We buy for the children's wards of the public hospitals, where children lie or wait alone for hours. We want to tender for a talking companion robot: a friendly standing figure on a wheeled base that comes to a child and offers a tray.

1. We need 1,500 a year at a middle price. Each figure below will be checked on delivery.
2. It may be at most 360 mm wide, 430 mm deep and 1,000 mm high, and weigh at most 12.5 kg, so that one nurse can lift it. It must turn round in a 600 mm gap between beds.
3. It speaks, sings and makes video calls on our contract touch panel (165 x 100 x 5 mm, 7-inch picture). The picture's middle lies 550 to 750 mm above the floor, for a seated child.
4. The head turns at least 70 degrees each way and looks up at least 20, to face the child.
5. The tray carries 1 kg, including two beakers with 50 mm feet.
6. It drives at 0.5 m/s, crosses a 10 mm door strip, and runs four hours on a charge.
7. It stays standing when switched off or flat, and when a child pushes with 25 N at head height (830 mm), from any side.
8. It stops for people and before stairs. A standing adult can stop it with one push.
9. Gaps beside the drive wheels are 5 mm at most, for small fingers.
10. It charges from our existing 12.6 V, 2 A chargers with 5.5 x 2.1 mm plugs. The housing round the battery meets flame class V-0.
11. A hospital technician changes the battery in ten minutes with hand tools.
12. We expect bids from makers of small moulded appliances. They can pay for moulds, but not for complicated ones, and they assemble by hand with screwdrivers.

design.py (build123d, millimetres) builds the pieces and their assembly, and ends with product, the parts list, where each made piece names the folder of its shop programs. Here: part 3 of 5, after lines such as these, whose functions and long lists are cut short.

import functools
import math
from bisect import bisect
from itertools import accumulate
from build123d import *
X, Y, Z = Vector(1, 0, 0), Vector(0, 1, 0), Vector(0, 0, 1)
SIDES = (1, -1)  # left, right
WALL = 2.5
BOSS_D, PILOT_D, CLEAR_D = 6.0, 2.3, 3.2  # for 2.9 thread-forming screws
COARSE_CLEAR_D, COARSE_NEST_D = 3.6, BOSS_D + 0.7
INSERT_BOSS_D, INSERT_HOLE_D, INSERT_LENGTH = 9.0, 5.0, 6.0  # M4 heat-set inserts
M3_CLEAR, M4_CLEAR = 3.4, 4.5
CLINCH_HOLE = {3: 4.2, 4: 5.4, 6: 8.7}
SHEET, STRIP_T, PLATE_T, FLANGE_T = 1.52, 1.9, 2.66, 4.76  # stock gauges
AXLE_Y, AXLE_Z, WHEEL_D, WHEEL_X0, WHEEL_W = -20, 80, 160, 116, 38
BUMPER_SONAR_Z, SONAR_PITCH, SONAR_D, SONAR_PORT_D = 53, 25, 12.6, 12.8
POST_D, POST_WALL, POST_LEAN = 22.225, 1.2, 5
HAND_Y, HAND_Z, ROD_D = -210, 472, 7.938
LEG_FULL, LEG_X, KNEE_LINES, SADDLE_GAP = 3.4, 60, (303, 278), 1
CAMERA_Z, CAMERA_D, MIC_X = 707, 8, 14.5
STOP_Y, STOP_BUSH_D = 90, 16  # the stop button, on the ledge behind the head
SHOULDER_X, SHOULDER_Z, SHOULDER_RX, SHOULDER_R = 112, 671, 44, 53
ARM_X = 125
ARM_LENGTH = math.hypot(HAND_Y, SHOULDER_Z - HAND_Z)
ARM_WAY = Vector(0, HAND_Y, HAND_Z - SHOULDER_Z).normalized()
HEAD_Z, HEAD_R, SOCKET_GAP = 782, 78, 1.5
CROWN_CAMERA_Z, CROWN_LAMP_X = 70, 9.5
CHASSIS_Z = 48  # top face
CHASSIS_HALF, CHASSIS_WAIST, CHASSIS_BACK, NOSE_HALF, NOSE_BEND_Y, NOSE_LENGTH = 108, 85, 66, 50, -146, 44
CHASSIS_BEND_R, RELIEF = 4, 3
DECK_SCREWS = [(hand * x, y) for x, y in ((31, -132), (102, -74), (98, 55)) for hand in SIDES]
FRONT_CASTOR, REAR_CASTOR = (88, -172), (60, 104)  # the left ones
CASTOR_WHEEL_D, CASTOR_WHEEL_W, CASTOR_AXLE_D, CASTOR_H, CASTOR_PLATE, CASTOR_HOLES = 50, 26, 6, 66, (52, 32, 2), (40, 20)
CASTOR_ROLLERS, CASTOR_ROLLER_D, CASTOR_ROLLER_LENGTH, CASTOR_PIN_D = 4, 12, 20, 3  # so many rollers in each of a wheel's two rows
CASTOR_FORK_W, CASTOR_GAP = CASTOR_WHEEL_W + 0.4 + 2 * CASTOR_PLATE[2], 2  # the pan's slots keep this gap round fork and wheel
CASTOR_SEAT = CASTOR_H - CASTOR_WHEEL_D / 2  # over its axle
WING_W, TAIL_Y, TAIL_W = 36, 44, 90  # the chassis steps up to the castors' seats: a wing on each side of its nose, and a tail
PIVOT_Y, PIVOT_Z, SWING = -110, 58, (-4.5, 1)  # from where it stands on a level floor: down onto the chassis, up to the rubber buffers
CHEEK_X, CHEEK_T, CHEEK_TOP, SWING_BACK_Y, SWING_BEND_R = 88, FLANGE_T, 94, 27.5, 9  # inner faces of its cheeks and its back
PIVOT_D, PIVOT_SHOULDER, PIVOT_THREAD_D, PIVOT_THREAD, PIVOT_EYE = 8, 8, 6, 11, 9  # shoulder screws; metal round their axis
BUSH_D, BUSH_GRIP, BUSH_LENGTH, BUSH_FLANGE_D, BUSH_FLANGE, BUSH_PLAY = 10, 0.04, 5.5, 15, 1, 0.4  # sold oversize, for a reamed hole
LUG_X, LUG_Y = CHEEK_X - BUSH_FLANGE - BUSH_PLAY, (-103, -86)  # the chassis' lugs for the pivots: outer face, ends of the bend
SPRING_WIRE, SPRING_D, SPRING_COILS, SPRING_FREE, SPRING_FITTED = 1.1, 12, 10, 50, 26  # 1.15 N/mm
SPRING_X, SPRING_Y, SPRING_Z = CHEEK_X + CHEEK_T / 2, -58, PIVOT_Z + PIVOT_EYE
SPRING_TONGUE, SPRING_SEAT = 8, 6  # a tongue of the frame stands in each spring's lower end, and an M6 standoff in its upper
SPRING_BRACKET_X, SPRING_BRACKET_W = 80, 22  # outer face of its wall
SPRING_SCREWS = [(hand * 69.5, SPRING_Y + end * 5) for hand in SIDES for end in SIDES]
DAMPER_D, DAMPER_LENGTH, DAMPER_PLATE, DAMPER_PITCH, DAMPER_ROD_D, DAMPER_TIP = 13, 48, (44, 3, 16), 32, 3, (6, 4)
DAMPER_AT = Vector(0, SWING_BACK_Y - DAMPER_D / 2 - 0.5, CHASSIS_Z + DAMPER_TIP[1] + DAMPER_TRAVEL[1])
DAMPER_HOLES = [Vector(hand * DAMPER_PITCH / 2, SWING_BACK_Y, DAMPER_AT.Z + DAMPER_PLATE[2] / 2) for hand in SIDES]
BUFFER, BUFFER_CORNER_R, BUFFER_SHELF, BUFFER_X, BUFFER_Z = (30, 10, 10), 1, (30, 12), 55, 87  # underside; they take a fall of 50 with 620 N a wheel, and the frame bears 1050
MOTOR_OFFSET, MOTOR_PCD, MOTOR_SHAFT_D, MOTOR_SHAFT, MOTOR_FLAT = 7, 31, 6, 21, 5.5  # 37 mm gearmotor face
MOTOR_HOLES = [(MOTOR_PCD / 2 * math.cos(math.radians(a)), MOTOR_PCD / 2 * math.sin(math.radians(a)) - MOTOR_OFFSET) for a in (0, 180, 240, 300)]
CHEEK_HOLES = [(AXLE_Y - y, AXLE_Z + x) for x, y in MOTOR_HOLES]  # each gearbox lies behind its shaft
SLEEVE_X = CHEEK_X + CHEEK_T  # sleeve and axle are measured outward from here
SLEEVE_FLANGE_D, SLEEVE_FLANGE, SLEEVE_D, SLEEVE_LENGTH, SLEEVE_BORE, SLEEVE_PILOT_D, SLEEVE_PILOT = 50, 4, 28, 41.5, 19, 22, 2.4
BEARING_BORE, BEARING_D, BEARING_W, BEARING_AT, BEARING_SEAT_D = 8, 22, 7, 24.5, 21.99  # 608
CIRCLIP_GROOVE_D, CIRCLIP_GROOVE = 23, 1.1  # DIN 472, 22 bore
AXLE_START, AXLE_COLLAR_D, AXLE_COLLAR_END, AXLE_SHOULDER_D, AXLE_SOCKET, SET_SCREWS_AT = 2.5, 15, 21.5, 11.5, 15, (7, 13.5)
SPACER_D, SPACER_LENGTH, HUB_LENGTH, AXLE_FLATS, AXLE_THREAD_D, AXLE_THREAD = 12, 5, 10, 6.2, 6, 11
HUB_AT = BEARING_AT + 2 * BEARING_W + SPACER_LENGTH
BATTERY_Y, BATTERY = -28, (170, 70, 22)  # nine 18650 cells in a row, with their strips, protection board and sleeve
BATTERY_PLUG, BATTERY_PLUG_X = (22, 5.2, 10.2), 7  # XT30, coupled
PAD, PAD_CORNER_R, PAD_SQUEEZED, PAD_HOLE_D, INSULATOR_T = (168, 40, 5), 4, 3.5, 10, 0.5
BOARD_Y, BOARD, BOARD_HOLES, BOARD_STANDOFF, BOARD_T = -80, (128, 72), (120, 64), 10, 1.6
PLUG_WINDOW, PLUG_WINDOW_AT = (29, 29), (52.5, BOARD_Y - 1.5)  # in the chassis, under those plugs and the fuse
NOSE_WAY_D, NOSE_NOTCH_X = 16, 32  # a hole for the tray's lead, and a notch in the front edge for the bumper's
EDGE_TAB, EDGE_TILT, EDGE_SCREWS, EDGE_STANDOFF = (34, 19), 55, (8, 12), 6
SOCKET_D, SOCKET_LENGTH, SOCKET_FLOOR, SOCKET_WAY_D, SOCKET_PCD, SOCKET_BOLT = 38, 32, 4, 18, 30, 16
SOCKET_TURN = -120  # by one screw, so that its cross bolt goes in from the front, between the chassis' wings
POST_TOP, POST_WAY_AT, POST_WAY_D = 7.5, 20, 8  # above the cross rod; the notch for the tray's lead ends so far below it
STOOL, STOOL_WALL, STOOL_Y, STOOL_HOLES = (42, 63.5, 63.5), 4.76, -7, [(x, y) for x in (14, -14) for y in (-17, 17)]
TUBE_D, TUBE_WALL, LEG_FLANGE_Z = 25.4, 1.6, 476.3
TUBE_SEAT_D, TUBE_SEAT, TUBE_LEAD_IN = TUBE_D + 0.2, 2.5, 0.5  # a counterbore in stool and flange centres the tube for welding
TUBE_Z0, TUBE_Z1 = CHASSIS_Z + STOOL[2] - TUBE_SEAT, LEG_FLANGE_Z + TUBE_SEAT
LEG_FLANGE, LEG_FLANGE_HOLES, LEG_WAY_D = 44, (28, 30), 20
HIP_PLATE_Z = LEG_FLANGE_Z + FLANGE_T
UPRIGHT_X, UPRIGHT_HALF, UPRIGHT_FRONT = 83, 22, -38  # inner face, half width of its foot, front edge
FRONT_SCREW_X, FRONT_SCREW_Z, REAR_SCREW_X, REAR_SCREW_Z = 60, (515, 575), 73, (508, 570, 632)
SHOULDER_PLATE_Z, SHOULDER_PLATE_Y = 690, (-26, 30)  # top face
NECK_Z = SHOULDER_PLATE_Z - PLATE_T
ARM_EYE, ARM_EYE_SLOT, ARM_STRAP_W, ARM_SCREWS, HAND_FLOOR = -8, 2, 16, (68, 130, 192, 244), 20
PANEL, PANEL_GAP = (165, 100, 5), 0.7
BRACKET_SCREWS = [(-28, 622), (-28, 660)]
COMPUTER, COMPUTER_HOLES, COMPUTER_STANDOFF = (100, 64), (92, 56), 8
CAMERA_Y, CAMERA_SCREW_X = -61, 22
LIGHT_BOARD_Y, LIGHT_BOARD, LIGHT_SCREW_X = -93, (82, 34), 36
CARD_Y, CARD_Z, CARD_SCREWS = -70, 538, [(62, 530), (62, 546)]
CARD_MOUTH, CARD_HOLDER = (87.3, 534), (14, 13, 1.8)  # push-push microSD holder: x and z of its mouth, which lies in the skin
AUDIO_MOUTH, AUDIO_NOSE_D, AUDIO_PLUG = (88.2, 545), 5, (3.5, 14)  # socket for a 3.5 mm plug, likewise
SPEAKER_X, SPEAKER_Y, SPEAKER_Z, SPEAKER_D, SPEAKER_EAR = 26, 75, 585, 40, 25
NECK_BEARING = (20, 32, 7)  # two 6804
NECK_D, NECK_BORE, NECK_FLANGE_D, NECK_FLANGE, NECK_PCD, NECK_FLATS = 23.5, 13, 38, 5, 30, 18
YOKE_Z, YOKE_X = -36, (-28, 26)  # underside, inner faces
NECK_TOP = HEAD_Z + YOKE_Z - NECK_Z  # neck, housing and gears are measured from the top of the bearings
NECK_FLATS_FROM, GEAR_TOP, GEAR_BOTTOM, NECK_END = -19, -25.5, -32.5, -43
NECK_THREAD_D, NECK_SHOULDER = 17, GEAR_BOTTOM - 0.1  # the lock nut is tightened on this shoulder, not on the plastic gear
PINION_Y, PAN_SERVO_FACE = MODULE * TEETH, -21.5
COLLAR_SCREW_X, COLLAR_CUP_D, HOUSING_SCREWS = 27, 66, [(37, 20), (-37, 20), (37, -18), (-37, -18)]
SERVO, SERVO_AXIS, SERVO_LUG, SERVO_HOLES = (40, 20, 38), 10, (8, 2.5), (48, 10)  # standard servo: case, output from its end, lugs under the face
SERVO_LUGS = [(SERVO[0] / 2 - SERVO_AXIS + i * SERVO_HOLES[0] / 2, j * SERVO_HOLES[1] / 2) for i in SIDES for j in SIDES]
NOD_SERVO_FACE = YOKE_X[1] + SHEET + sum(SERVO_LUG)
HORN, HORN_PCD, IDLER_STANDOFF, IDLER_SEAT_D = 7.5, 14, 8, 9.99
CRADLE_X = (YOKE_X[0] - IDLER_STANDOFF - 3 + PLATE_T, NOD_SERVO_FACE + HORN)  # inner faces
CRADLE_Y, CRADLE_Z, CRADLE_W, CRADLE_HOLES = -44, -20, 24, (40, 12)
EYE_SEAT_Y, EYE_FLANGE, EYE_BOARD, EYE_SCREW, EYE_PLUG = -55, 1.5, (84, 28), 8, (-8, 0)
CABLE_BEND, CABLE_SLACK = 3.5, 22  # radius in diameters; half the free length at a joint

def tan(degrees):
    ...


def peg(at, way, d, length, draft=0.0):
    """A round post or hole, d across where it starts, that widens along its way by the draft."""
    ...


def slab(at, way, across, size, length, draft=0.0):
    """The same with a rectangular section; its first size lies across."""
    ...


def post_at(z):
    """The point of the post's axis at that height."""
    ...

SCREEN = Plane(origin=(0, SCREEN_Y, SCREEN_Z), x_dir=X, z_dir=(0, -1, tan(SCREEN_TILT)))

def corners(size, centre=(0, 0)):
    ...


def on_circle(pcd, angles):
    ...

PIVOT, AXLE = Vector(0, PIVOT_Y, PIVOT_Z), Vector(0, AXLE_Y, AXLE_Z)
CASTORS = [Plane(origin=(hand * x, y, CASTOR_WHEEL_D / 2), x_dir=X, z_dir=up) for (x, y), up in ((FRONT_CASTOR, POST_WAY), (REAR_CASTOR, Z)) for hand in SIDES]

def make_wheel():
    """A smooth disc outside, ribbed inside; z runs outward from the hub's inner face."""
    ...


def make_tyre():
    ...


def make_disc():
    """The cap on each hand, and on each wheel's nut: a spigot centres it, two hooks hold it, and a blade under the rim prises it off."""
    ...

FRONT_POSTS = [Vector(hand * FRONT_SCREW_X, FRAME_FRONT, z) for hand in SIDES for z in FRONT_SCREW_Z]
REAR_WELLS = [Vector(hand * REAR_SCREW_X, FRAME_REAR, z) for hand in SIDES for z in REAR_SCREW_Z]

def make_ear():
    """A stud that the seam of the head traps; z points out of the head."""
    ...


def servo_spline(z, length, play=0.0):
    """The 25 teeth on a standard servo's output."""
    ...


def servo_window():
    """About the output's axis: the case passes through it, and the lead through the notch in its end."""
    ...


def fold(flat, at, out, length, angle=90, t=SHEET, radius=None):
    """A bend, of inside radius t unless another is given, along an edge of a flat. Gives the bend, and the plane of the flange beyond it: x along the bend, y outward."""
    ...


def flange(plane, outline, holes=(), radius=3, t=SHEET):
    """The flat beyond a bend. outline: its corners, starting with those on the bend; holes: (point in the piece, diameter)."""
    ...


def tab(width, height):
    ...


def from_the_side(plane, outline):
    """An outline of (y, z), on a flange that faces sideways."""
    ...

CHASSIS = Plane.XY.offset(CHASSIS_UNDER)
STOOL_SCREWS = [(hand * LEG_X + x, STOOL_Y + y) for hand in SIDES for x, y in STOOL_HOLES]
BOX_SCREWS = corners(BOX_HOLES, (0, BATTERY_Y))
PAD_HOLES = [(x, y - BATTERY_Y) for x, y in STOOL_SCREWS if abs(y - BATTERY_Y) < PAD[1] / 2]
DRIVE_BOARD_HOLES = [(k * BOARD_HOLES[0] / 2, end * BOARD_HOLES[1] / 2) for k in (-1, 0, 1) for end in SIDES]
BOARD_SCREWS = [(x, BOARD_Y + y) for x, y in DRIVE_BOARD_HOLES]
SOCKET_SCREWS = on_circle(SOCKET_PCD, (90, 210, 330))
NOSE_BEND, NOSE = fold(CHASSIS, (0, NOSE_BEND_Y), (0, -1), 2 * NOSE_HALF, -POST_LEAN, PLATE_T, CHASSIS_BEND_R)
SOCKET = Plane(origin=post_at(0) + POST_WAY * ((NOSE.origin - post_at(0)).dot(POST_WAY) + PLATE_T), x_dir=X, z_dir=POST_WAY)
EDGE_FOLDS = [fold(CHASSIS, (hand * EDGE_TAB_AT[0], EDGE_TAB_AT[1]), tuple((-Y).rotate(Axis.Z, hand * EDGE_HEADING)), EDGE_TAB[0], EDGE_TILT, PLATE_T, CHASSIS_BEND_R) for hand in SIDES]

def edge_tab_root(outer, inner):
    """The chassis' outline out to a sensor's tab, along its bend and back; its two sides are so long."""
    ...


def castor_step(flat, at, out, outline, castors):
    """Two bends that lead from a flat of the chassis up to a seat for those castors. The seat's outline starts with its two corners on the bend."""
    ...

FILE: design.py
def make_chassis():
    """The floor of the base: a nose for the post with a wing for each front castor, a tail for the rear castors, lugs for the swing frame, and two tabs for the rear floor-edge sensors."""
    lug, tail, rear = LUG_X - PLATE_T - CHASSIS_BEND_R, TAIL_W / 2, edge_tab_root(22, 6)
    nose = [(NOSE_HALF, NOSE_BEND_Y)]
    pivot = [(lug, LUG_Y[0]), (lug, LUG_Y[1]), (lug - RELIEF / 2, LUG_Y[1]), (lug - RELIEF / 2, LUG_Y[1] + RELIEF)]
    stern = [(tail + RELIEF, TAIL_Y - RELIEF / 2), (tail, TAIL_Y - RELIEF / 2), (tail, TAIL_Y)]
    left = [*nose, (NOSE_HALF, NOSE_BEND_Y + 10), (75, LUG_Y[0]), *pivot, (CHASSIS_HALF, LUG_Y[1] + RELIEF), (CHASSIS_HALF, -67), (CHASSIS_WAIST, -58),
            (CHASSIS_WAIST, 34), (CHASSIS_HALF - 2, 44), *rear, (rear[-1][0], CHASSIS_BACK), (tail + RELIEF, CHASSIS_BACK), *stern]
    sharp = nose + pivot + rear[1:3] + stern
    step = 2 * CHASSIS_BEND_R + PLATE_T
    wing_seat = tab(WING_W, FRONT_CASTOR[0] + CASTOR_PLATE[0] / 2 - NOSE_HALF - step)
    far, near = corners(CASTOR_PLATE, (REAR_CASTOR[0], REAR_CASTOR[1] - TAIL_Y - step))[:2]
    flare = [(tail, 8), near, far]
    tail_seat = [(-tail, 0), (tail, 0), *flare, *[(-x, y) for x, y in reversed(flare)]]
    with BuildPart() as chassis:
        with BuildSketch(CHASSIS) as floor:
            Polygon(*left, *[(-x, y) for x, y in reversed(left)], align=None)
            fillet([v for v in floor.vertices() if all(math.dist((abs(v.X), v.Y), corner) > 0.1 for corner in sharp)], 4)
            for centres, d in ((DECK_SCREWS + STOOL_SCREWS + SPRING_SCREWS, M4_CLEAR), (BOX_SCREWS, CLINCH_HOLE[4]), (BOARD_SCREWS, CLINCH_HOLE[3])):
                with Locations(centres):
                    Circle(d / 2, mode=Mode.SUBTRACT)
            with Locations([(hand * PLUG_WINDOW_AT[0], PLUG_WINDOW_AT[1]) for hand in SIDES]):
                RectangleRounded(*PLUG_WINDOW, 3, mode=Mode.SUBTRACT)
        extrude(amount=PLATE_T)
        ways = [SOCKET.origin, NOSE.origin + NOSE.y_dir * NOSE_LENGTH + X * NOSE_NOTCH_X]
        holes = [(SOCKET.from_local_coords(at), M4_CLEAR) for at in SOCKET_SCREWS] + [(at, NOSE_WAY_D) for at in ways]
        add([NOSE_BEND, flange(NOSE, tab(2 * NOSE_HALF, NOSE_LENGTH), holes, 0, PLATE_T)])
        add(castor_step(CHASSIS, (0, TAIL_Y), (0, 1), tail_seat, CASTORS[2:]))
        for bend, plane in EDGE_FOLDS:
            holes = [(plane.from_local_coords((hand * EDGE_SCREWS[0], EDGE_SCREWS[1])), CLINCH_HOLE[3]) for hand in SIDES]
            add([bend, flange(plane, tab(*EDGE_TAB), holes, 3, PLATE_T)])
        for hand, castor in zip(SIDES, CASTORS):
            add(castor_step(NOSE, (-hand * NOSE_HALF, NOSE_LENGTH - WING_W / 2), (-hand, 0), wing_seat, [castor]))
            bend, cheek = fold(CHASSIS, (hand * lug, sum(LUG_Y) / 2), (hand, 0), LUG_Y[1] - LUG_Y[0], 90, PLATE_T, CHASSIS_BEND_R)
            low, high, tip = cheek.origin.Z, PIVOT_Z + BUSH_FLANGE_D / 2, PIVOT_Y - BUSH_FLANGE_D / 2
            add([bend, flange(cheek, from_the_side(cheek, [(tip, low), (LUG_Y[1], low), (LUG_Y[1], high), (tip, high)]), [(PIVOT, PIVOT_THREAD_D + 0.1)], 5, PLATE_T)])
    return chassis.part


SWING_BACK, SPRING_ROOF = Plane(origin=(0, SWING_BACK_Y + CHEEK_T, 0), x_dir=X, z_dir=-Y), Plane.XY.offset(SPRING_Z + SPRING_FITTED)

def make_swing_frame():
    """A U of plate on edge. Each cheek carries a gearmotor and its sleeve; the back ties them against the wheels' overhang, and its edges meet the stops."""
    half, reach, hub = CHEEK_X - SWING_BEND_R, SWING_BACK.origin.Y - PIVOT_Y, SLEEVE_FLANGE_D / 2
    low, high = (PIVOT_Z + (z - PIVOT_Z) / math.cos(math.radians(end)) - reach * tan(end) for z, end in zip((CHASSIS_Z, BUFFER_Z), SWING))
    left = [(half, low), (half, CHEEK_TOP), (half - 2, CHEEK_TOP), (half - 6, high)]
    tongue = [(SPRING_Y + end * (SPRING_TONGUE / 2 - lead_in), SPRING_Z + rise) for end in SIDES for lead_in, rise in ((0, 0), (1, SPRING_SEAT))[::end]]
    soft = [(AXLE_Y + 12, AXLE_Z + hub), (AXLE_Y - 11, AXLE_Z + hub), (AXLE_Y - hub, AXLE_Z + 10), (AXLE_Y - hub - 2, SPRING_Z)]
    eye = [(PIVOT_Y - PIVOT_EYE, SPRING_Z), (PIVOT_Y - PIVOT_EYE, PIVOT_Z - PIVOT_EYE), (PIVOT_Y + PIVOT_EYE, PIVOT_Z - PIVOT_EYE), (LUG_Y[1], 53), (AXLE_Y, AXLE_Z - hub)]
    with BuildPart() as frame:
        with BuildSketch(SWING_BACK):
            Polygon(*left, *[(-x, z) for x, z in reversed(left)], align=None)
            with Locations([(at.X, at.Z) for at in DAMPER_HOLES]):
                Circle(4 / 2, mode=Mode.SUBTRACT)  # M4
        extrude(amount=CHEEK_T)
        for hand in SIDES:
            bend, cheek = fold(SWING_BACK, (hand * half, (low + CHEEK_TOP) / 2), (hand, 0), CHEEK_TOP - low, 90, CHEEK_T, SWING_BEND_R)
            add(bend)
            with BuildSketch(cheek) as side:
                Polygon(*from_the_side(cheek, [(cheek.origin.Y, low), (cheek.origin.Y, CHEEK_TOP), *soft, *tongue, *eye]), align=None)
                for rounded, radius in ((soft, 5), (eye, PIVOT_EYE - 1)):
                    fillet([side.vertices().sort_by_distance(corner)[0] for corner in from_the_side(cheek, rounded)], radius)
                for centres, d in (([(PIVOT_Y, PIVOT_Z)], BUSH_D), ([(AXLE_Y, AXLE_Z)], SLEEVE_PILOT_D + 0.25), (CHEEK_HOLES, M3_CLEAR)):
                    with Locations(from_the_side(cheek, centres)):
                        Circle(d / 2, mode=Mode.SUBTRACT)
            extrude(amount=CHEEK_T, dir=cheek.z_dir)
    return frame.part


def make_spring_bracket():
    """A Z on the chassis, whose roof holds a wheel's spring down; y = 0 is the spring's axis."""
    root, tip, wall = SPRING_BRACKET_X + STRIP_T, SPRING_X + SPRING_D / 2 + 2, SPRING_ROOF.origin.Z - CHASSIS_Z - 3 * STRIP_T
    with BuildPart() as bracket:
        with BuildSketch(SPRING_ROOF) as roof:
            with Locations(((root + tip) / 2, 0)):
                Rectangle(tip - root, SPRING_BRACKET_W)
            fillet(roof.vertices().group_by(Axis.X)[-1], 6)
            with Locations((SPRING_X, 0)):
                Circle(CLINCH_HOLE[6] / 2, mode=Mode.SUBTRACT)
        extrude(amount=STRIP_T)
        bend, web = fold(SPRING_ROOF, (root, 0), (-1, 0), SPRING_BRACKET_W, -90, STRIP_T)
        add([bend, flange(web, tab(SPRING_BRACKET_W, wall), (), 0, STRIP_T)])
        bend, foot = fold(web, (0, wall), (0, 1), SPRING_BRACKET_W, 90, STRIP_T)
        add([bend, flange(foot, tab(SPRING_BRACKET_W, 13), [((x, y - SPRING_Y, 0), CLINCH_HOLE[4]) for x, y in SPRING_SCREWS[:2]], 2, STRIP_T)])
    return bracket.part


def make_wheel_spring():
    """A coil spring with closed ends, at its fitted length."""
    with BuildPart() as spring:
        with BuildSketch():
            Circle(SPRING_D / 2)
            Circle(SPRING_D / 2 - SPRING_WIRE, mode=Mode.SUBTRACT)
        extrude(amount=SPRING_FITTED)
    return spring.part


def make_buffer_shelf():
    """Welded to the back of a stool, so that a fall's force goes straight into the leg's column."""
    with BuildPart() as shelf:
        with BuildSketch() as plan:
            Rectangle(*BUFFER_SHELF)
            fillet(plan.vertices().group_by(Axis.Y)[-1], 1)
        extrude(amount=FLANGE_T)
    return shelf.part


def make_buffer():
    """Rubber of 60 Shore A."""
    with BuildPart() as buffer:
        with BuildSketch():
            RectangleRounded(*BUFFER[:2], BUFFER_CORNER_R)
        extrude(amount=BUFFER[2])
    return buffer.part


def make_battery_pad():
    """The heads of the stools' screws stand in its holes."""
    with BuildPart() as pad:
        with BuildSketch():
            RectangleRounded(*PAD[:2], PAD_CORNER_R)
            with Locations(PAD_HOLES):
                Circle(PAD_HOLE_D / 2, mode=Mode.SUBTRACT)
        extrude(amount=PAD[2])
    return pad.part


def make_battery_insulator():
    with BuildPart() as insulator:
        with BuildSketch():
            RectangleRounded(*BATTERY[:2], PAD_CORNER_R)
        extrude(amount=INSULATOR_T)
    return insulator.part


def tube_seat(z, way):
    """The counterbore for the leg tube, in a face at that height; way points into the metal."""
    return Plane(origin=(0, 0, z), z_dir=way) * turned([(0, 0), *shaft((TUBE_SEAT_D, 0, TUBE_SEAT, -TUBE_LEAD_IN)), (0, TUBE_SEAT)])


def make_leg_flange():
    """Its holes are drilled after welding, in a jig that stands on the stool's."""
    with BuildPart() as plate:
        with BuildSketch():
            RectangleRounded(LEG_FLANGE, LEG_FLANGE, 5)
            Circle(LEG_WAY_D / 2, mode=Mode.SUBTRACT)
            with Locations(corners(LEG_FLANGE_HOLES)):
                Circle(2, mode=Mode.SUBTRACT)
        extrude(amount=FLANGE_T)
        add(tube_seat(0, Z), mode=Mode.SUBTRACT)
    return plate.part


HIP_SCREWS = [hole for hand in SIDES for hole in corners(LEG_FLANGE_HOLES, (hand * LEG_X, 0))]
TOP_SCREWS = [(x, y) for x, y in HIP_SCREWS if abs(x) > LEG_X]  # a long hex blade reaches the outer hip screws through their nuts


def make_hip_plate():
    with BuildPart() as plate:
        with BuildSketch():
            RectangleRounded(2 * LEG_X + LEG_FLANGE, LEG_FLANGE, 5)
            with Locations([(hand * LEG_X, 0) for hand in SIDES]):
                Circle(LEG_WAY_D / 2, mode=Mode.SUBTRACT)
            with Locations(HIP_SCREWS):
                Circle(M4_CLEAR / 2, mode=Mode.SUBTRACT)
        extrude(amount=SHEET)
    return plate.part


@functools.cache
def upright():
    """The left side of the torso's frame, with flanges for hip, shoulder plate and both shells."""
    web = Plane(origin=(UPRIGHT_X, 0, 0), x_dir=Y, z_dir=X)
    low, high, half = HIP_PLATE_Z + 3 * SHEET, NECK_Z - 2 * SHEET, UPRIGHT_HALF
    with BuildPart() as frame:
        with BuildSketch(web):
            Polygon((-half, low), (half, low), (half, high), (-half, high), (-half, high - 6), (UPRIGHT_FRONT, high - 16), (UPRIGHT_FRONT, low + 18), (-half, low + 6), align=None)
            with Locations(BRACKET_SCREWS):
                Circle(M3_CLEAR / 2, mode=Mode.SUBTRACT)
            with Locations((-6, 550), (0, 640)):
                SlotOverall(60, 22, rotation=90, mode=Mode.SUBTRACT)
        extrude(amount=SHEET)
        front, rear = sum(FRONT_SCREW_Z) / 2, (REAR_SCREW_Z[0] + REAR_SCREW_Z[-1]) / 2
        for at, out, length, reach, holes in (
                ((0, low), (0, -1), 2 * half, 44, [((x, y, 0), M4_CLEAR) for x, y in HIP_SCREWS[:4]] + [((LEG_X, 0, 0), LEG_WAY_D)]),
                ((0, high), (0, 1), 2 * half, 16, [((x, y, 0), CLINCH_HOLE[4]) for x, y in TOP_SCREWS[:2]]),
                ((UPRIGHT_FRONT, front), (-1, 0), FRONT_SCREW_Z[1] - FRONT_SCREW_Z[0] + 16, 29, [(at, M4_CLEAR) for at in FRONT_POSTS[:2]]),
                ((half, rear), (1, 0), REAR_SCREW_Z[-1] - REAR_SCREW_Z[0] + 18, 16, [(at, CLINCH_HOLE[4]) for at in REAR_WELLS[:3]])):
            bend, plane = fold(web, at, out, length, -90)
            add([bend, flange(plane, tab(length, reach), holes)])
    return frame.part


def make_left_upright():
    return upright()


def make_right_upright():
    return mirror(upright(), Plane.YZ)


def arm_eye(hand):
    return Vector(hand * ARM_X, 0, SHOULDER_Z) + ARM_WAY * ARM_EYE


def make_shoulder_plate():
    """Carries the neck; the arms' straps are screwed to its ears."""
    top, (front, back), y, wing = Plane.XY.offset(NECK_Z), SHOULDER_PLATE_Y, arm_eye(1).Y, 26
    end = ARM_X - SHEET / 2 - 2 * PLATE_T
    left = [(UPRIGHT_X - 1, front), (UPRIGHT_X + 8, y - wing / 2), (end, y - wing / 2), (end, y + wing / 2), (UPRIGHT_X + 8, y + wing / 2), (UPRIGHT_X - 1, back)]
    with BuildPart() as plate:
        with BuildSketch(top):
            Polygon(*left, *[(-x, y) for x, y in reversed(left)], align=None)
            for centres, d in (([(0, 0)], NECK_BEARING[1] - 4), (HOUSING_SCREWS + [(hand * COLLAR_SCREW_X, 0) for hand in SIDES], M3_CLEAR), (TOP_SCREWS, M4_CLEAR)):
                with Locations(centres):
                    Circle(d / 2, mode=Mode.SUBTRACT)
        extrude(amount=PLATE_T)
        for hand in SIDES:
            bend, ear = fold(top, (hand * end, y), (hand, 0), wing, -90, PLATE_T)
            add([bend, flange(ear, tab(wing, 18), [(arm_eye(hand), CLINCH_HOLE[4])], 6, PLATE_T)])
    return plate.part


BRACKET = SCREEN.offset(-WALL - PANEL_GAP - PANEL[2] - SHEET)


def make_screen_bracket():
    """The panel is taped to its face, and the computer stands on its back."""
    half, height = UPRIGHT_X - 2 * SHEET, 84
    with BuildPart() as bracket:
        with BuildSketch(BRACKET):
            Rectangle(2 * half, height)
            RectangleRounded(70, 36, 6, mode=Mode.SUBTRACT)
            with Locations((-64, 0), (64, 0)):
                RectangleRounded(14, 56, 5, mode=Mode.SUBTRACT)
            with Locations(corners(COMPUTER_HOLES)):
                Circle(CLINCH_HOLE[3] / 2, mode=Mode.SUBTRACT)
        extrude(amount=SHEET)
        for hand in SIDES:
            bend, side = fold(BRACKET, (hand * half, 0), (hand, 0), height, -90)
            tips = [tuple(side.to_local_coords(Vector(0, y + 8, z + 9 * end)))[:2] for (y, z), end in zip(BRACKET_SCREWS, (-1, 1))]
            add([bend, flange(side, [(-height / 2, 0), (height / 2, 0), *sorted(tips, reverse=True)], [((0, y, z), CLINCH_HOLE[3]) for y, z in BRACKET_SCREWS])])
    return bracket.part


def make_arm_strap():
    """The arm's bone, from the shoulder plate to the cross rod. Its eye is a slot: the arm is pushed onto its seat, then screwed tight."""
    with BuildPart() as strap:
        with BuildSketch():
            with Locations(((ARM_EYE + ARM_LENGTH) / 2, 0)):
                SlotCenterToCenter(ARM_LENGTH - ARM_EYE, ARM_STRAP_W)
            with Locations((ARM_EYE, 0)):
                SlotCenterToCenter(ARM_EYE_SLOT, M4_CLEAR, mode=Mode.SUBTRACT)
            for stations, d in ((ARM_SCREWS, COARSE_NEST_D), ([ARM_LENGTH], ROD_D + 0.3)):
                with Locations([(s, 0) for s in stations]):
                    Circle(d / 2, mode=Mode.SUBTRACT)
        extrude(amount=SHEET / 2, both=True)
    return strap.part


YOKE_SCREWS = on_circle(NECK_PCD, (45, 135, 225, 315))
NOD_LUGS = [Vector(YOKE_X[1] + SHEET, y, z) for y, z in SERVO_LUGS]


def make_yoke():
    """Stands on the neck; one cheek holds the nod servo, the other the idler."""
    base, width = Plane.XY.offset(YOKE_Z), NECK_FLANGE_D
    x0, x1 = YOKE_X[0] + SHEET, YOKE_X[1] - SHEET
    with BuildPart() as yoke:
        with BuildSketch(base):
            with Locations(((x0 + x1) / 2, 0)):
                Rectangle(x1 - x0, width)
            Circle(NECK_BORE / 2 + 3, mode=Mode.SUBTRACT)  # the leads rub on the neck's chamfer, not on this edge
            with Locations(YOKE_SCREWS):
                Circle(M3_CLEAR / 2, mode=Mode.SUBTRACT)
        extrude(amount=SHEET)
        bend, cheek = fold(base, (x0, 0), (-1, 0), width)
        axis = -cheek.origin.Z
        add([bend, flange(cheek, [(-width / 2, 0), (width / 2, 0), (width / 2, 8), (7, axis + 8), (-7, axis + 8), (-width / 2, 8)], [((0, 0, 0), CLINCH_HOLE[3])], 5)])
        bend, cheek = fold(base, (x1, 0), (1, 0), width)
        add([bend, flange(cheek, [(width / 2, 0), (width / 2, axis + 15), (-40, axis + 15), (-40, axis - 15), (-width / 2, 7), (-width / 2, 0)], [(at, M3_CLEAR) for at in NOD_LUGS])])
        extrude(Plane.YZ.offset(YOKE_X[1]) * servo_window(), amount=SHEET, dir=X, mode=Mode.SUBTRACT)
    return yoke.part


HORN_SCREWS = [Vector(CRADLE_X[1] + PLATE_T, y, z) for y, z in on_circle(HORN_PCD, (0, 90, 180, 270))]


def make_cradle():
    """Nods with the servo's horn, and carries the face."""
    back = Plane(origin=(0, CRADLE_Y, CRADLE_Z), x_dir=-X, z_dir=Y)
    x0, x1 = CRADLE_X[0] + PLATE_T, CRADLE_X[1] - PLATE_T
    with BuildPart() as cradle:
        with BuildSketch(back):
            with Locations((-(x0 + x1) / 2, 0)):
                Rectangle(x1 - x0, CRADLE_W)
            with Locations(corners(CRADLE_HOLES)):
                Circle(M3_CLEAR / 2, mode=Mode.SUBTRACT)
        extrude(amount=PLATE_T)
        for x, holes in ((x0, [((0, 0, 0), IDLER_SEAT_D)]), (x1, [((0, 0, 0), 6.5)] + [(at, M3_CLEAR - 0.2) for at in HORN_SCREWS])):
            bend, leg = fold(back, (-x, 0), (-math.copysign(1, x), 0), CRADLE_W, 90, PLATE_T)
            low, high = CRADLE_Z - CRADLE_W / 2, CRADLE_Z + CRADLE_W / 2
            outline = [(leg.origin.Y, low), (-30, low), (12, -9), (12, 12), (-10, 12), (-30, high), (leg.origin.Y, high)]
            add([bend, flange(leg, from_the_side(leg, outline), holes, 6, PLATE_T)])
    return cradle.part


# ================================================================ sawn and turned pieces
def make_stool():
    """A length of box tube, in which the motor has room to rise and fall. The leg tube is welded into the seat on top."""
    length, width, height = STOOL
    with BuildPart() as stool:
        with BuildSketch(Plane.YZ):
            RectangleRounded(width, height, 2 * STOOL_WALL)
            RectangleRounded(width - 2 * STOOL_WALL, height - 2 * STOOL_WALL, STOOL_WALL, mode=Mode.SUBTRACT)
        extrude(amount=length / 2, both=True)
        add([peg((x, y, 0), -Z, 4, height) for x, y in STOOL_HOLES] + [peg((0, -STOOL_Y, 0), Z, LEG_WAY_D, height)], mode=Mode.SUBTRACT)
        add(tube_seat(height / 2, -Z).translate(Y * -STOOL_Y), mode=Mode.SUBTRACT)
    return stool.part


def make_leg_tube():
    with BuildPart() as tube:
        with BuildSketch():
            Circle(TUBE_D / 2)
            Circle(TUBE_D / 2 - TUBE_WALL, mode=Mode.SUBTRACT)
        extrude(amount=TUBE_Z1 - TUBE_Z0)
    return tube.part


POST_ROD = (post_at(HAND_Z) - SOCKET.origin).length - SOCKET_FLOOR
POST_HOLES = [(SOCKET_BOLT - SOCKET_FLOOR, 4.2, X.rotate(Axis.Z, SOCKET_TURN)), (POST_ROD, 8, X)]  # bolt, cross rod
POST_NOTCH = POST_ROD - POST_WAY_AT


def make_post():
    """The tray's lead stands out of the open top while the tray slides on; then it is laid into the notch at the back, plug and all."""
    with BuildPart() as post:
        with BuildSketch():
            Circle(POST_D / 2)
            Circle(POST_D / 2 - POST_WALL, mode=Mode.SUBTRACT)
        extrude(amount=POST_ROD + POST_TOP)
        add([peg(Z * z - way * POST_D, way, d, 2 * POST_D) for z, d, way in POST_HOLES], mode=Mode.SUBTRACT)
        with BuildSketch(Plane.XZ):
            SlotCenterPoint((0, POST_ROD + POST_TOP), (0, POST_NOTCH), POST_WAY_D)
        extrude(amount=-POST_D, mode=Mode.SUBTRACT)
    return post.part


def turned(outline):
    """A round piece from its (radius, z) outline."""
    with BuildPart() as piece:
        with BuildSketch(Plane.XZ):
            Polygon(*outline, align=None)
        revolve(axis=Axis.Z)
    return piece.part


def drilled(at, way, d, depth):
    """A blind hole that ends in the drill's point."""
    return Plane(origin=at, z_dir=way) * turned([(0, -1), (d / 2, -1), (d / 2, depth), (0, depth + d / 2 * tan(31))])


def tapped(at, way, d, pitch, thread, depth):
    return [peg(at, way, d, thread), drilled(at, way, d - pitch, depth)]


def shaft(*steps):
    """The (radius, z) outline of diameters in a row, each (d, from, to, chamfer where it starts); a bore's chamfer is negative."""
    outline = []
    for d, start, end, chamfer in steps:
        lead_in = [(d / 2 - chamfer, start), (d / 2, start + math.copysign(chamfer, end - start))] if chamfer else [(d / 2, start)]
        outline += [*lead_in, (d / 2, end)]
    return outline


SOCKET_TAP = (8, 11.5)  # thread, drilled depth
SOCKET_OUTSIDE = shaft((SOCKET_D, SOCKET_LENGTH, 0, 3))
SOCKET_INSIDE = shaft((POST_D + 0.125, SOCKET_LENGTH, SOCKET_FLOOR, -0.8), (SOCKET_WAY_D, SOCKET_FLOOR, 0, 0))


def make_post_socket():
    with BuildPart() as socket:
        add(turned(SOCKET_OUTSIDE + SOCKET_INSIDE[::-1]))
        add([cut for x, y in SOCKET_SCREWS for cut in tapped((x, y, 0), Z, 4, 0.7, *SOCKET_TAP)], mode=Mode.SUBTRACT)
        add([peg((0, 0, SOCKET_BOLT), X, POST_HOLES[0][1], SOCKET_D), peg((0, 0, SOCKET_BOLT), -X, 4, SOCKET_D)], mode=Mode.SUBTRACT)
    return socket.part


ROD_HALF, ROD_TAP, ROD_CHAMFER = ARM_X + HAND_FLOOR, (10, 13), 0.5


def make_cross_rod():
    """Runs through hands, tray and post."""
    with BuildPart() as rod:
        Cylinder(ROD_D / 2, 2 * ROD_HALF)
        chamfer(rod.edges().filter_by(GeomType.CIRCLE), ROD_CHAMFER)
        add([cut for end in SIDES for cut in tapped((0, 0, end * ROD_HALF), Z * -end, 4, 0.7, *ROD_TAP)], mode=Mode.SUBTRACT)
    return rod.part


CIRCLIP_AT, KEY_HOLE_D = BEARING_AT + 2 * BEARING_W, 4.5
CIRCLIP_END = CIRCLIP_AT + CIRCLIP_GROOVE
SLEEVE_OUTSIDE = shaft((SLEEVE_D, SLEEVE_LENGTH, SLEEVE_FLANGE, 0.5), (SLEEVE_FLANGE_D, SLEEVE_FLANGE, 0, 0.5))
SLEEVE_PILOT_SIDE = shaft((SLEEVE_PILOT_D, -SLEEVE_PILOT, 0, 0.4))
SLEEVE_INSIDE = shaft((BEARING_SEAT_D, SLEEVE_LENGTH, CIRCLIP_END, -0.5), (CIRCLIP_GROOVE_D, CIRCLIP_END, CIRCLIP_AT, 0), (BEARING_SEAT_D, CIRCLIP_AT, BEARING_AT, 0), (SLEEVE_BORE, BEARING_AT, -SLEEVE_PILOT, 0))


def make_bearing_sleeve():
    """Carries the wheel's two bearings, in line with the gearmotor's shaft; a key reaches the set screws from behind."""
    with BuildPart() as sleeve:
        add(turned(SLEEVE_OUTSIDE + SLEEVE_PILOT_SIDE[::-1] + SLEEVE_INSIDE[::-1]))
        add([peg((x, y, -1), Z, M3_CLEAR, SLEEVE_FLANGE + 1) for x, y in MOTOR_HOLES] + [peg((0, 0, z), -Y, KEY_HOLE_D, SLEEVE_D) for z in SET_SCREWS_AT], mode=Mode.SUBTRACT)
    return sleeve.part


AXLE_SHOULDER, AXLE_FLATS_FROM, AXLE_BORE = HUB_AT + HUB_LENGTH - 0.3, HUB_AT - 0.5, MOTOR_SHAFT_D + 0.03
AXLE_END, AXLE_RELIEF, AXLE_RELIEF_D = AXLE_SHOULDER + AXLE_THREAD, (AXLE_SHOULDER + 2, AXLE_SHOULDER), 4.6
AXLE_OUTSIDE = shaft((AXLE_THREAD_D, AXLE_END, AXLE_RELIEF[0], 0.7), (AXLE_RELIEF_D, *AXLE_RELIEF, 0), (BEARING_BORE, AXLE_SHOULDER, BEARING_AT, 0.4),
                     (AXLE_SHOULDER_D, BEARING_AT, AXLE_COLLAR_END, 0), (AXLE_COLLAR_D, AXLE_COLLAR_END, AXLE_START, 0.5))


def make_axle():
    """The gearmotor's shaft enters its collar; flats drive the wheel."""
    with BuildPart() as axle:
        add(turned([(0, AXLE_END), *AXLE_OUTSIDE, (0, AXLE_START)]))
        add([drilled((0, 0, AXLE_START), Z, AXLE_BORE, AXLE_SOCKET), *(peg((0, 0, z), -Y, 4, AXLE_COLLAR_D) for z in SET_SCREWS_AT)], mode=Mode.SUBTRACT)
        add([slab((0, hand * (AXLE_FLATS / 2 + 2), AXLE_FLATS_FROM), Z, X, (12, 4), 12) for hand in SIDES], mode=Mode.SUBTRACT)
    return axle.part


SPACER_BORE = BEARING_BORE + 0.1


def make_axle_spacer():
    with BuildPart() as spacer:
        with BuildSketch():
            Circle(SPACER_D / 2)
            Circle(SPACER_BORE / 2, mode=Mode.SUBTRACT)
        extrude(amount=SPACER_LENGTH)
    return spacer.part


NECK_RELIEF, NECK_RELIEF_D, NECK_MOUTH = (NECK_SHOULDER - 2, NECK_SHOULDER), NECK_THREAD_D - 1.4, 0.8
NECK_OUTSIDE = shaft((NECK_THREAD_D, NECK_END, NECK_RELIEF[0], 0.7), (NECK_RELIEF_D, *NECK_RELIEF, 0), (NECK_BEARING[0], NECK_SHOULDER, 0, 0.3),
                     (NECK_D, 0, NECK_TOP - NECK_FLANGE, 0), (NECK_FLANGE_D, NECK_TOP - NECK_FLANGE, NECK_TOP, 0.5))


def make_neck():
    """The hollow neck: a flange for the yoke, a journal for two bearings, flats for the gear, a shoulder and M17 x 1 for the lock nut."""
    with BuildPart() as neck:
        add(turned(NECK_OUTSIDE + shaft((NECK_BORE, NECK_TOP, 0, -NECK_MOUTH)) + shaft((NECK_BORE, NECK_END, 0, -NECK_MOUTH))[-2::-1]))
        add([peg((x, y, NECK_TOP), -Z, 3, NECK_FLANGE) for x, y in YOKE_SCREWS], mode=Mode.SUBTRACT)
        add([slab((hand * (NECK_FLATS / 2 + 2), 0, NECK_FLATS_FROM), -Z, X, (4, 20), 25) for hand in SIDES], mode=Mode.SUBTRACT)
    return neck.part


# ================================================================ circuit boards
def bare_board(size, holes):
    with BuildPart() as board:
        with BuildSketch():
            RectangleRounded(*size, 2)
            with Locations(holes):
                Circle(CLEAR_D / 2, mode=Mode.SUBTRACT)
        extrude(amount=BOARD_T)
    return board.part


def make_drive_board():
    return bare_board(BOARD, DRIVE_BOARD_HOLES)


EYE_BOARD_HOLES, LIGHT_BOARD_HOLES = [(0, end * EYE_SCREW) for end in SIDES], [(hand * LIGHT_SCREW_X, 0) for hand in SIDES]


def make_eye_board():
    return bare_board(EYE_BOARD, EYE_BOARD_HOLES)


def make_light_board():
    return bare_board(LIGHT_BOARD, LIGHT_BOARD_HOLES)


# ================================================================ bought parts
def ring(bore, d, z0, z1):
    return turned([(bore / 2, z0), (d / 2, z0), (d / 2, z1), (bore / 2, z1)])


def block(size, z0, centre=(0, 0)):
    return slab((*centre, z0), Z, X, size[:2], size[2])


def joined(*solids, less=()):
    with BuildPart() as unit:
        add(list(solids))
        if less:
            add(list(less), mode=Mode.SUBTRACT)
    return unit.part


def hexagon(flats, z0, height):
    with BuildPart() as bar:
        with BuildSketch(Plane.XY.offset(z0)):
            RegularPolygon(flats / 2, 6, major_radius=False)
        extrude(amount=height)
    return bar.part


def pan_screw(d, length, head_d, head, point=0.0):
    """A pan head with a cross recess; with a point it forms its own thread."""
    tip = [(0, -length), (0.1 * d, -length), (d / 2, point - length)] if point else [(0, -length), (d / 2, -length)]
    body = turned([*tip, (d / 2, 0), (head_d / 2, 0), (head_d / 2, 0.55 * head), (0.32 * head_d, head), (0, head)])
    return joined(body, less=[block(size, 0.45 * head) for size in ((0.9 * d, 0.2 * d, head), (0.2 * d, 0.9 * d, head))])


def make_tapping_screw(length):
    return pan_screw(2.9, length, 5.5, 2.4, 2.3)


def make_small_tapping_screw():
    return pan_screw(2.2, 6.5, 4.2, 1.8, 1.8)


def make_m3_screw(length):
    return pan_screw(3, length, 5.6, 2.4)


def make_m4_screw(length):
    return joined(turned([(0, -length), (2, -length), (2, 0), (3.8, 0), (3.8, 0.4), (3, 1.4), (1.6, 2.2), (0, 2.2)]), less=[hexagon(2.5, 0.9, 2)])


def make_cap_screw(d, length, head_d, key):
    return joined(peg((0, 0, 0), -Z, d, length), peg((0, 0, 0), Z, head_d, d), less=[hexagon(key, 0.45 * d, d)])


def make_set_screw():
    return joined(turned([(0, -5), (1.5, -5), (2, -4.5), (2, 0), (0, 0)]), less=[hexagon(2, -1.6, 2)])


def make_lock_nut(d):
    flats, body, height = {3: (5.5, 2.4, 4), 4: (7, 3.2, 5), 6: (10, 5.2, 7)}[d]
    return joined(hexagon(flats, 0, body), peg((0, 0, body), Z, 0.94 * flats, height - body), less=[peg((0, 0, 0), Z, d, height)])


def make_neck_nut():
    """GUK M17 x 1; the nylon ring lies in the collar."""
    return joined(ring(NECK_THREAD_D, 28, -5.6, 0), ring(NECK_THREAD_D, 24, -8.6, -5.6), less=[block((4, 4, 5.6), -5.6, at) for at in on_circle(28, (0, 90, 180, 270))])


def make_clinch_nut(d):
    body, height = {3: (6.3, 1.5), 4: (7.9, 2)}[d]
    return joined(ring(d, body, 0, height), ring(d, CLINCH_HOLE[d], -0.9, 0))


def make_standoff(length):
    return ring(3, CLINCH_HOLE[3], 0, length)


def make_insert():
    return ring(4, INSERT_HOLE_D, -INSERT_LENGTH, 0)


def make_bearing_ring(size, inner_d, outer):
    bore, d, width = size
    return ring(inner_d + 0.4, d, 0, width) if outer else ring(bore, inner_d, 0, width)


def make_idler_outer():
    return joined(ring(5.2, 10, 0, 4), ring(5.2, 11.5, 3, 4), less=[ring(4, 8.5, z, z + 0.3) for z in (0, 3.7)])


def make_circlip():
    return joined(ring(18.6, CIRCLIP_GROOVE_D, 0, 1), less=[block((4, 8, 1), 0, (0, 10))])


def make_pivot_screw():
    """A shoulder screw; the shoulder bears on z = 0."""
    head = PIVOT_SHOULDER + 5.5
    outline = shaft((PIVOT_THREAD_D, -PIVOT_THREAD, 0, 0.6), (PIVOT_D, 0, PIVOT_SHOULDER, 0), (13, PIVOT_SHOULDER, head, 0))
    return joined(turned([(0, -PIVOT_THREAD), *outline, (0, head)]), less=[hexagon(4, head - 3.3, 4)])


def make_bush():
    """The flange lies on z = 0."""
    return turned(shaft((BUSH_FLANGE_D, BUSH_FLANGE, 0, 0)) + shaft((BUSH_D + BUSH_GRIP, BUSH_FLANGE - BUSH_LENGTH, 0, 0.3))[::-1] + shaft((PIVOT_D + 0.06, BUSH_FLANGE - BUSH_LENGTH, BUSH_FLANGE, 0)))


def make_damper():
    """The cylinder and its screw-on plate; the rod leaves it at z = 0."""
    plate = block(DAMPER_PLATE, 0, (0, SWING_BACK_Y - DAMPER_AT.Y - DAMPER_PLATE[1] / 2))
    holes = [peg(at - DAMPER_AT, -Y, M4_CLEAR, DAMPER_PLATE[1]) for at in DAMPER_HOLES]
    return joined(peg((0, 0, 0), Z, DAMPER_D, DAMPER_LENGTH), plate, less=[peg((0, 0, 0), Z, DAMPER_ROD_D + 0.1, DAMPER_LENGTH - 4), *holes])


def make_damper_rod():
    """Its ball-ended tip stands on z = 0."""
    r, height = DAMPER_TIP[0] / 2, DAMPER_TIP[1]
    with BuildPart() as rod:
        with BuildSketch(Plane.XZ):
            with BuildLine():
                end = CenterArc((0, r), r, -90, 90)
                Polyline(end @ 1, (r, height), (DAMPER_ROD_D / 2, height), (DAMPER_ROD_D / 2, 40), (0, 40), end @ 0)
            make_face()
        revolve()
    return rod.part


def make_grommet(hole, t, wall=3):
    r = hole / 2
    return turned([(r - wall, -2), (r - 0.5, -2), (r + 0.7, -0.5), (r + 0.7, 0), (r, 0), (r, t), (r + 2, t), (r + 2, t + 1.5), (r - wall, t + 1.5)])


def make_post_grommet():
    """As it lies in the post's curved wall; the hole runs along x. It is slit, to go round the lead."""
    bore, layers = POST_D - 2 * POST_WALL, []
    for d, inside, outside in ((POST_WAY_D + 1.4, bore - 2, bore), (POST_WAY_D, bore - 1, POST_D + 1), (POST_WAY_D + 3, POST_D, POST_D + 2.4)):
        layers.append(peg((0, 0, 0), X, d, POST_D) & ring(inside, outside, -10, 10).rotate(Axis.Z, 180))
    return joined(*layers, less=[peg((0, 0, 0), X, 4.5, POST_D)])


def make_gearmotor():
    """Gearbox, motor, encoder and its socket; the shaft stands on z."""
    centre = lambda z: (0, -MOTOR_OFFSET, z)
    return joined(peg(centre(0), -Z, 37, 24), peg(centre(-24), -Z, 33, 31), peg(centre(-55), -Z, 30, 11), block((14, 6, 5), -71, (0, -MOTOR_OFFSET)), peg((0, 0, 0), Z, 12, 6),
                  less=[peg((0, 0, 6), -Z, MOTOR_SHAFT_D + 0.06, 14), *(peg((x, y, 0), -Z, 3, 5) for x, y in MOTOR_HOLES)])


def make_gearmotor_shaft():
    return joined(peg((0, 0, -7.9), Z, MOTOR_SHAFT_D, MOTOR_SHAFT + 7.9), less=[block((8, 2, 12), MOTOR_SHAFT - 12, (0, MOTOR_SHAFT_D / 2 - MOTOR_FLAT - 1))])


def make_castor_fork():
    """With its plate, and its riveted axle along x."""
    half, under = CASTOR_FORK_W / 2, CASTOR_SEAT - CASTOR_PLATE[2]
    with BuildPart() as fork:
        with BuildSketch(Plane.YZ):
            Polygon((-13, under), (-7, -6), (7, -6), (13, under), align=None)
        extrude(amount=half, both=True)
        Box(CASTOR_FORK_W - 2 * CASTOR_PLATE[2], CASTOR_WHEEL_D, 2 * under, mode=Mode.SUBTRACT)
        with BuildSketch(Plane.XY.offset(under)):
            RectangleRounded(*CASTOR_PLATE[:2], 5)
            with Locations(corners(CASTOR_HOLES)):
                Circle(M4_CLEAR / 2, mode=Mode.SUBTRACT)
        extrude(amount=CASTOR_PLATE[2])
        add(peg((-half - 0.6, 0, 0), X, CASTOR_AXLE_D, 2 * half + 1.2))
    return fork.part


ROLLER_PLACES = [Rot(0, 0, k * 180 / CASTOR_ROLLERS) * Pos((CASTOR_WHEEL_D - CASTOR_ROLLER_D) / 2, 0, SIDES[k % 2] * CASTOR_WHEEL_W / 4) * Rot(90, 0, 0) for k in range(2 * CASTOR_ROLLERS)]

def make_castor_wheel():
    """The hub of an omni wheel, with pockets and pins for two staggered rows of rollers."""
    with BuildPart() as wheel:
        add(ring(CASTOR_AXLE_D + 0.1, CASTOR_WHEEL_D - 2, -CASTOR_WHEEL_W / 2, CASTOR_WHEEL_W / 2))
        with Locations(ROLLER_PLACES):
            Box(CASTOR_ROLLER_D + 1, CASTOR_WHEEL_W / 2, CASTOR_ROLLER_LENGTH + 0.4, mode=Mode.SUBTRACT)
            Cylinder(CASTOR_PIN_D / 2, CASTOR_ROLLER_LENGTH + 2)
    return wheel.part


def make_castor_roller():
    """A barrel, whose back is an arc of the wheel's tread."""
    r, half, bore = CASTOR_WHEEL_D / 2, CASTOR_ROLLER_LENGTH / 2, (CASTOR_PIN_D + 0.1) / 2
    end = CASTOR_ROLLER_D / 2 - r + math.sqrt(r**2 - half**2)
    with BuildPart() as roller:
        with BuildSketch(Plane.XZ):
            with BuildLine():
                ThreePointArc((end, -half), (CASTOR_ROLLER_D / 2, 0), (end, half))
                Polyline((end, half), (bore, half), (bore, -half), (end, -half))
            make_face()
        revolve()
    return roller.part


def make_servo():
    """The output stands on z, above the face at z = 0; the lead leaves the near end."""
    middle = (SERVO[0] / 2 - SERVO_AXIS, 0)
    return joined(block(SERVO, -SERVO[2], middle), block((54, SERVO[1] - 1, SERVO_LUG[1]), -sum(SERVO_LUG), middle), peg((0, 0, 0), Z, 13, 2),
                  less=[peg((0, 0, 2), -Z, 6, 8), *(peg((x, y, 0), -Z, 3.6, 12) for x, y in SERVO_LUGS)])


def make_servo_spline():
    return joined(peg((0, 0, -5.9), Z, 5.9, 8), servo_spline(2, 5), less=[peg((0, 0, 7), -Z, 3, 6)])


def make_servo_horn():
    return joined(peg((0, 0, -5.9), Z, 5.9, 9), peg((0, 0, 2.5), Z, 9, 2), peg((0, 0, HORN - 3), Z, 21, 3), less=[peg((x, y, HORN), -Z, 3, 3) for x, y in on_circle(HORN_PCD, (0, 90, 180, 270))])


def make_battery():
    """Its plug lies along the front, where a hand reaches it through the hatch."""
    with BuildPart() as pack:
        Box(*BATTERY)
        fillet(pack.edges().filter_by(Axis.Y), 8)
        fillet([edge for face in pack.faces().filter_by(Axis.Y) for edge in face.edges()], 1.5)
        with Locations((BATTERY_PLUG_X, -(BATTERY[1] + BATTERY_PLUG[1]) / 2, 0)):
            Box(*BATTERY_PLUG)
    return pack.part


def make_sonar():
    """Two capsules on a board; z points the way they look."""
    return joined(block((44, 13, BOARD_T), -BOARD_T), block((12, 5, 3), -BOARD_T - 3, (15, 0)), *(peg((hand * SONAR_PITCH / 2, 0, 0), Z, SONAR_D, 7) for hand in SIDES))


def make_edge_sensor():
    """It looks along -z; its socket opens toward y."""
    return joined(block((22, 10, BOARD_T), 0), block((5, 2.5, 1.6), -1.6), block((8, 4, 3), BOARD_T, (0, 3)), less=[peg((hand * EDGE_SCREWS[0], 0, 0), Z, CLEAR_D, 2) for hand in SIDES])


def make_stop_button():
    """A low latching mushroom on a 16 mm bush; the panel's face is z = 0."""
    return turned([(0, -24), (7, -24), (7, -12), (STOP_BUSH_D / 2, -12), (STOP_BUSH_D / 2, 0), (9.5, 0), (9.5, 1), (5, 1), (5, 3.5), (12, 3.5), (12, 4.8), (8, 6), (0, 6.5)])


def make_panel_nut(d, flats, height):
    return joined(hexagon(flats, -height, height), less=[peg((0, 0, 0), -Z, d, height)])


def make_rocker():
    return joined(block((21, 15, 2), 0), block((19, 12.7, 11), -11), block((7.8, 4.8, 6), -17), block((16.6, 10, 2.5), 2))


def make_jack():
    return joined(turned([(0, -13), (3.25, -13), (3.25, -8), (4, -8), (4, 0), (5, 0), (5, 2), (0, 2)]), less=[ring(2.1, 5.6, -7, 2)])


def make_panel():
    return joined(block(PANEL, -PANEL[2]))


def make_computer():
    """Its parts stand on z: the processor's heat sink, and sockets along the edges."""
    fins = [block((1.2, 28, 7), BOARD_T + 3, (x, 0)) for x in range(-13, 14, 3)]
    sockets = [block((12, 5, 6), BOARD_T, (x, end * 28)) for x in (-32, -16, 0, 16, 32) for end in SIDES]
    return joined(block((*COMPUTER, BOARD_T), 0), block((30, 28, 3), BOARD_T), *fins, *sockets, less=[peg((x, y, 0), Z, CLEAR_D, 2) for x, y in corners(COMPUTER_HOLES)])


def make_chest_camera():
    """A camera between two microphones; z points the way it looks."""
    return joined(block((50, 10, BOARD_T), -BOARD_T), peg((0, 0, 0), Z, CAMERA_D, 12), *(peg((hand * MIC_X, 0, 0), Z, 4, 7) for hand in SIDES),
                  less=[peg((0, 0, 11.4), Z, 4, 1), *(peg((hand * CAMERA_SCREW_X, 0, 0), -Z, 2.4, 2) for hand in SIDES)])


def make_crown_camera():
    """A camera between two lamps."""
    return joined(block((22, 4, 1), -1), block((9, 9, 1), -1), peg((0, 0, 0), Z, CAMERA_D, 4), *(peg((hand * CROWN_LAMP_X, 0, 0), Z, 3, 3.4) for hand in SIDES), less=[peg((0, 0, 3.4), Z, 4, 1)])


def make_card_reader():
    """Card slot and audio socket on one board; z points forward."""
    (card_x, card_z), (audio_x, audio_z), (plug_d, plug) = CARD_MOUTH, AUDIO_MOUTH, AUDIO_PLUG
    mouth = Vector(audio_x, audio_z - CARD_Z, AUDIO_NOSE_D / 2)
    return joined(block((26, 26, BOARD_T), -BOARD_T, (70, 0)), block(CARD_HOLDER, 0, (card_x - CARD_HOLDER[0] / 2, card_z - CARD_Z)),
                  slab(mouth - X * 4.2, -X, Y, (6, AUDIO_NOSE_D), 11), peg(mouth, -X, AUDIO_NOSE_D, 4.2),
                  less=[peg(mouth, -X, plug_d + 0.1, plug), slab((card_x, card_z - CARD_Z, CARD_HOLDER[2] / 2), -X, Y, (11.2, 1), 13),
                        *(peg((x, z - CARD_Z, 0), -Z, CLEAR_D, 2) for x, z in CARD_SCREWS)])


def make_speaker():
    """The rim lies on z = 0, the magnet above it."""
    with BuildPart() as speaker:
        with BuildSketch():
            Circle(SPEAKER_D / 2)
            SlotCenterToCenter(2 * SPEAKER_EAR, 8, rotation=90)
            with Locations((0, SPEAKER_EAR), (0, -SPEAKER_EAR)):
                Circle(CLEAR_D / 2, mode=Mode.SUBTRACT)
        extrude(amount=1.5)
        add(turned([(0, 1.5), (18, 1.5), (11, 9), (11, 18), (0, 18)]))
        add(turned([(0, 0), (17, 0), (5, 5), (0, 3)]), mode=Mode.SUBTRACT)
    return speaker.part


# ================================================================ places
def on(at, up, across=None):
    """Puts a piece's origin at a point, with its z along up."""
    return Plane(origin=at, z_dir=up, x_dir=across).location


def driven(at, way):
    """Puts a screw's bearing face at a point, with its shank along way."""
    return on(at, -Vector(way))


def drive(hand, station=0.0, x=0.0, y=0.0):
    """On a wheel's axis, so far outward from the swing frame's cheek; z points outward, y forward."""
    return on((hand * SLEEVE_X, AXLE_Y, AXLE_Z), X * hand, Z * hand) * Pos(x, y, station)


def arm(hand):
    return on((hand * ARM_X, 0, SHOULDER_Z), -X, ARM_WAY)


def cable(d, *way):
    """A lead in straight runs with round corners. A body's name stands before the wide, free corner in which the lead passes over to that body."""
    body, places = "frame", []
    for item in way:
        if isinstance(item, str):
            body = item
        else:
            places.append((body, Vector(item)))
    runs = [(b - a).normalized() for (_, a), (_, b) in zip(places, places[1:])]
    stations = [(*places[0], runs[0])]
    for (old, _), (new, at), before, after in zip(places, places[1:], runs, runs[1:]):
        setback = CABLE_BEND * d * tan(before.get_angle(after) / 2) if old == new else CABLE_SLACK
        stations += [(old, at - before * setback, before), (new, at + after * setback, after)]
    stations.append((*places[-1], runs[-1]))
    return {"d": d, "finish": "black rubber", "through": [[body, list(at), list(run)] for body, at, run in stations]}


def copies(name, *numbers):
    return [f"{name}-{n}" for n in numbers]


def first(name, count):
    return copies(name, *range(1, count + 1))


HEAD, NECK = Pos(0, 0, HEAD_Z), Pos(0, 0, NECK_Z)
PAN_SERVO = NECK * on((0, PINION_Y, PAN_SERVO_FACE), -Z, X)
NOD_SERVO = HEAD * on((NOD_SERVO_FACE, 0, 0), X, Y)
IDLER = HEAD * on((YOKE_X[0] - IDLER_STANDOFF, 0, 0), -X)
COMPUTER_AT = BRACKET.location * on((0, 0, SHEET - COMPUTER_STANDOFF), -Z, X)

if __name__ == "__main__":
    wheel, tyre, disc, sleeve, axle, spacer = make_wheel(), make_tyre(), make_disc(), make_bearing_sleeve(), make_axle(), make_axle_spacer()
    stool, leg_tube, leg_flange, arm_strap, ear = make_stool(), make_leg_tube(), make_leg_flange(), make_arm_strap(), make_ear()
    gearmotor, motor_shaft, servo, sonar, edge_sensor, speaker = make_gearmotor(), make_gearmotor_shaft(), make_servo(), make_sonar(), make_edge_sensor(), make_speaker()
    castor_fork, castor_wheel, castor_roller = make_castor_fork(), make_castor_wheel(), make_castor_roller()
    castor_hubs = [on(at.origin, X * hand, Z) for at, hand in zip(CASTORS, SIDES * 2)]
    rollers = [hub * at for hub in castor_hubs for at in ROLLER_PLACES]
    pivot_screw, bush, buffer, buffer_shelf = make_pivot_screw(), make_bush(), make_buffer(), make_buffer_shelf()
    wheel_spring, spring_bracket, spring_seat = make_wheel_spring(), make_spring_bracket(), ring(6, CLINCH_HOLE[6], 0, SPRING_SEAT)
    spring_feet = [Vector(hand * SPRING_X, SPRING_Y, SPRING_Z) for hand in SIDES]
    buffers = [Vector(hand * BUFFER_X, STOOL_Y + (STOOL[1] + BUFFER_SHELF[1]) / 2, BUFFER_Z) for hand in SIDES]
    wheel_inner, wheel_outer = (make_bearing_ring((BEARING_BORE, BEARING_D, BEARING_W), 12.5, outer) for outer in (False, True))
    neck_inner, neck_outer = (make_bearing_ring(NECK_BEARING, 23.8, outer) for outer in (False, True))
    short_tapping, tapping, long_tapping, small_tapping = *map(make_tapping_screw, (6.5, 9.5, 13)), make_small_tapping_screw()
    m3, m4 = {n: make_m3_screw(n) for n in (6, 10)}, {n: make_m4_screw(n) for n in (8, 12)}
    motor_screw, set_screw, circlip, insert = make_cap_screw(3, 12, 5.5, 2.5), make_set_screw(), make_circlip(), make_insert()
    lock_nut = {d: make_lock_nut(d) for d in (3, 4, 6)}
    stool_grommet, hip_grommet = make_grommet(LEG_WAY_D, STOOL_WALL - TUBE_SEAT), make_grommet(LEG_WAY_D, FLANGE_T - TUBE_SEAT + 2 * SHEET)
    wheel_washer, hand_washer = ring(6.4, 12, 0, 1.6), ring(4.3, 12, 0, 1)
    clinch3, clinch4 = make_clinch_nut(3), make_clinch_nut(4)
    standoff6, standoff8, standoff10 = map(make_standoff, (EDGE_STANDOFF, COMPUTER_STANDOFF, BOARD_STANDOFF))
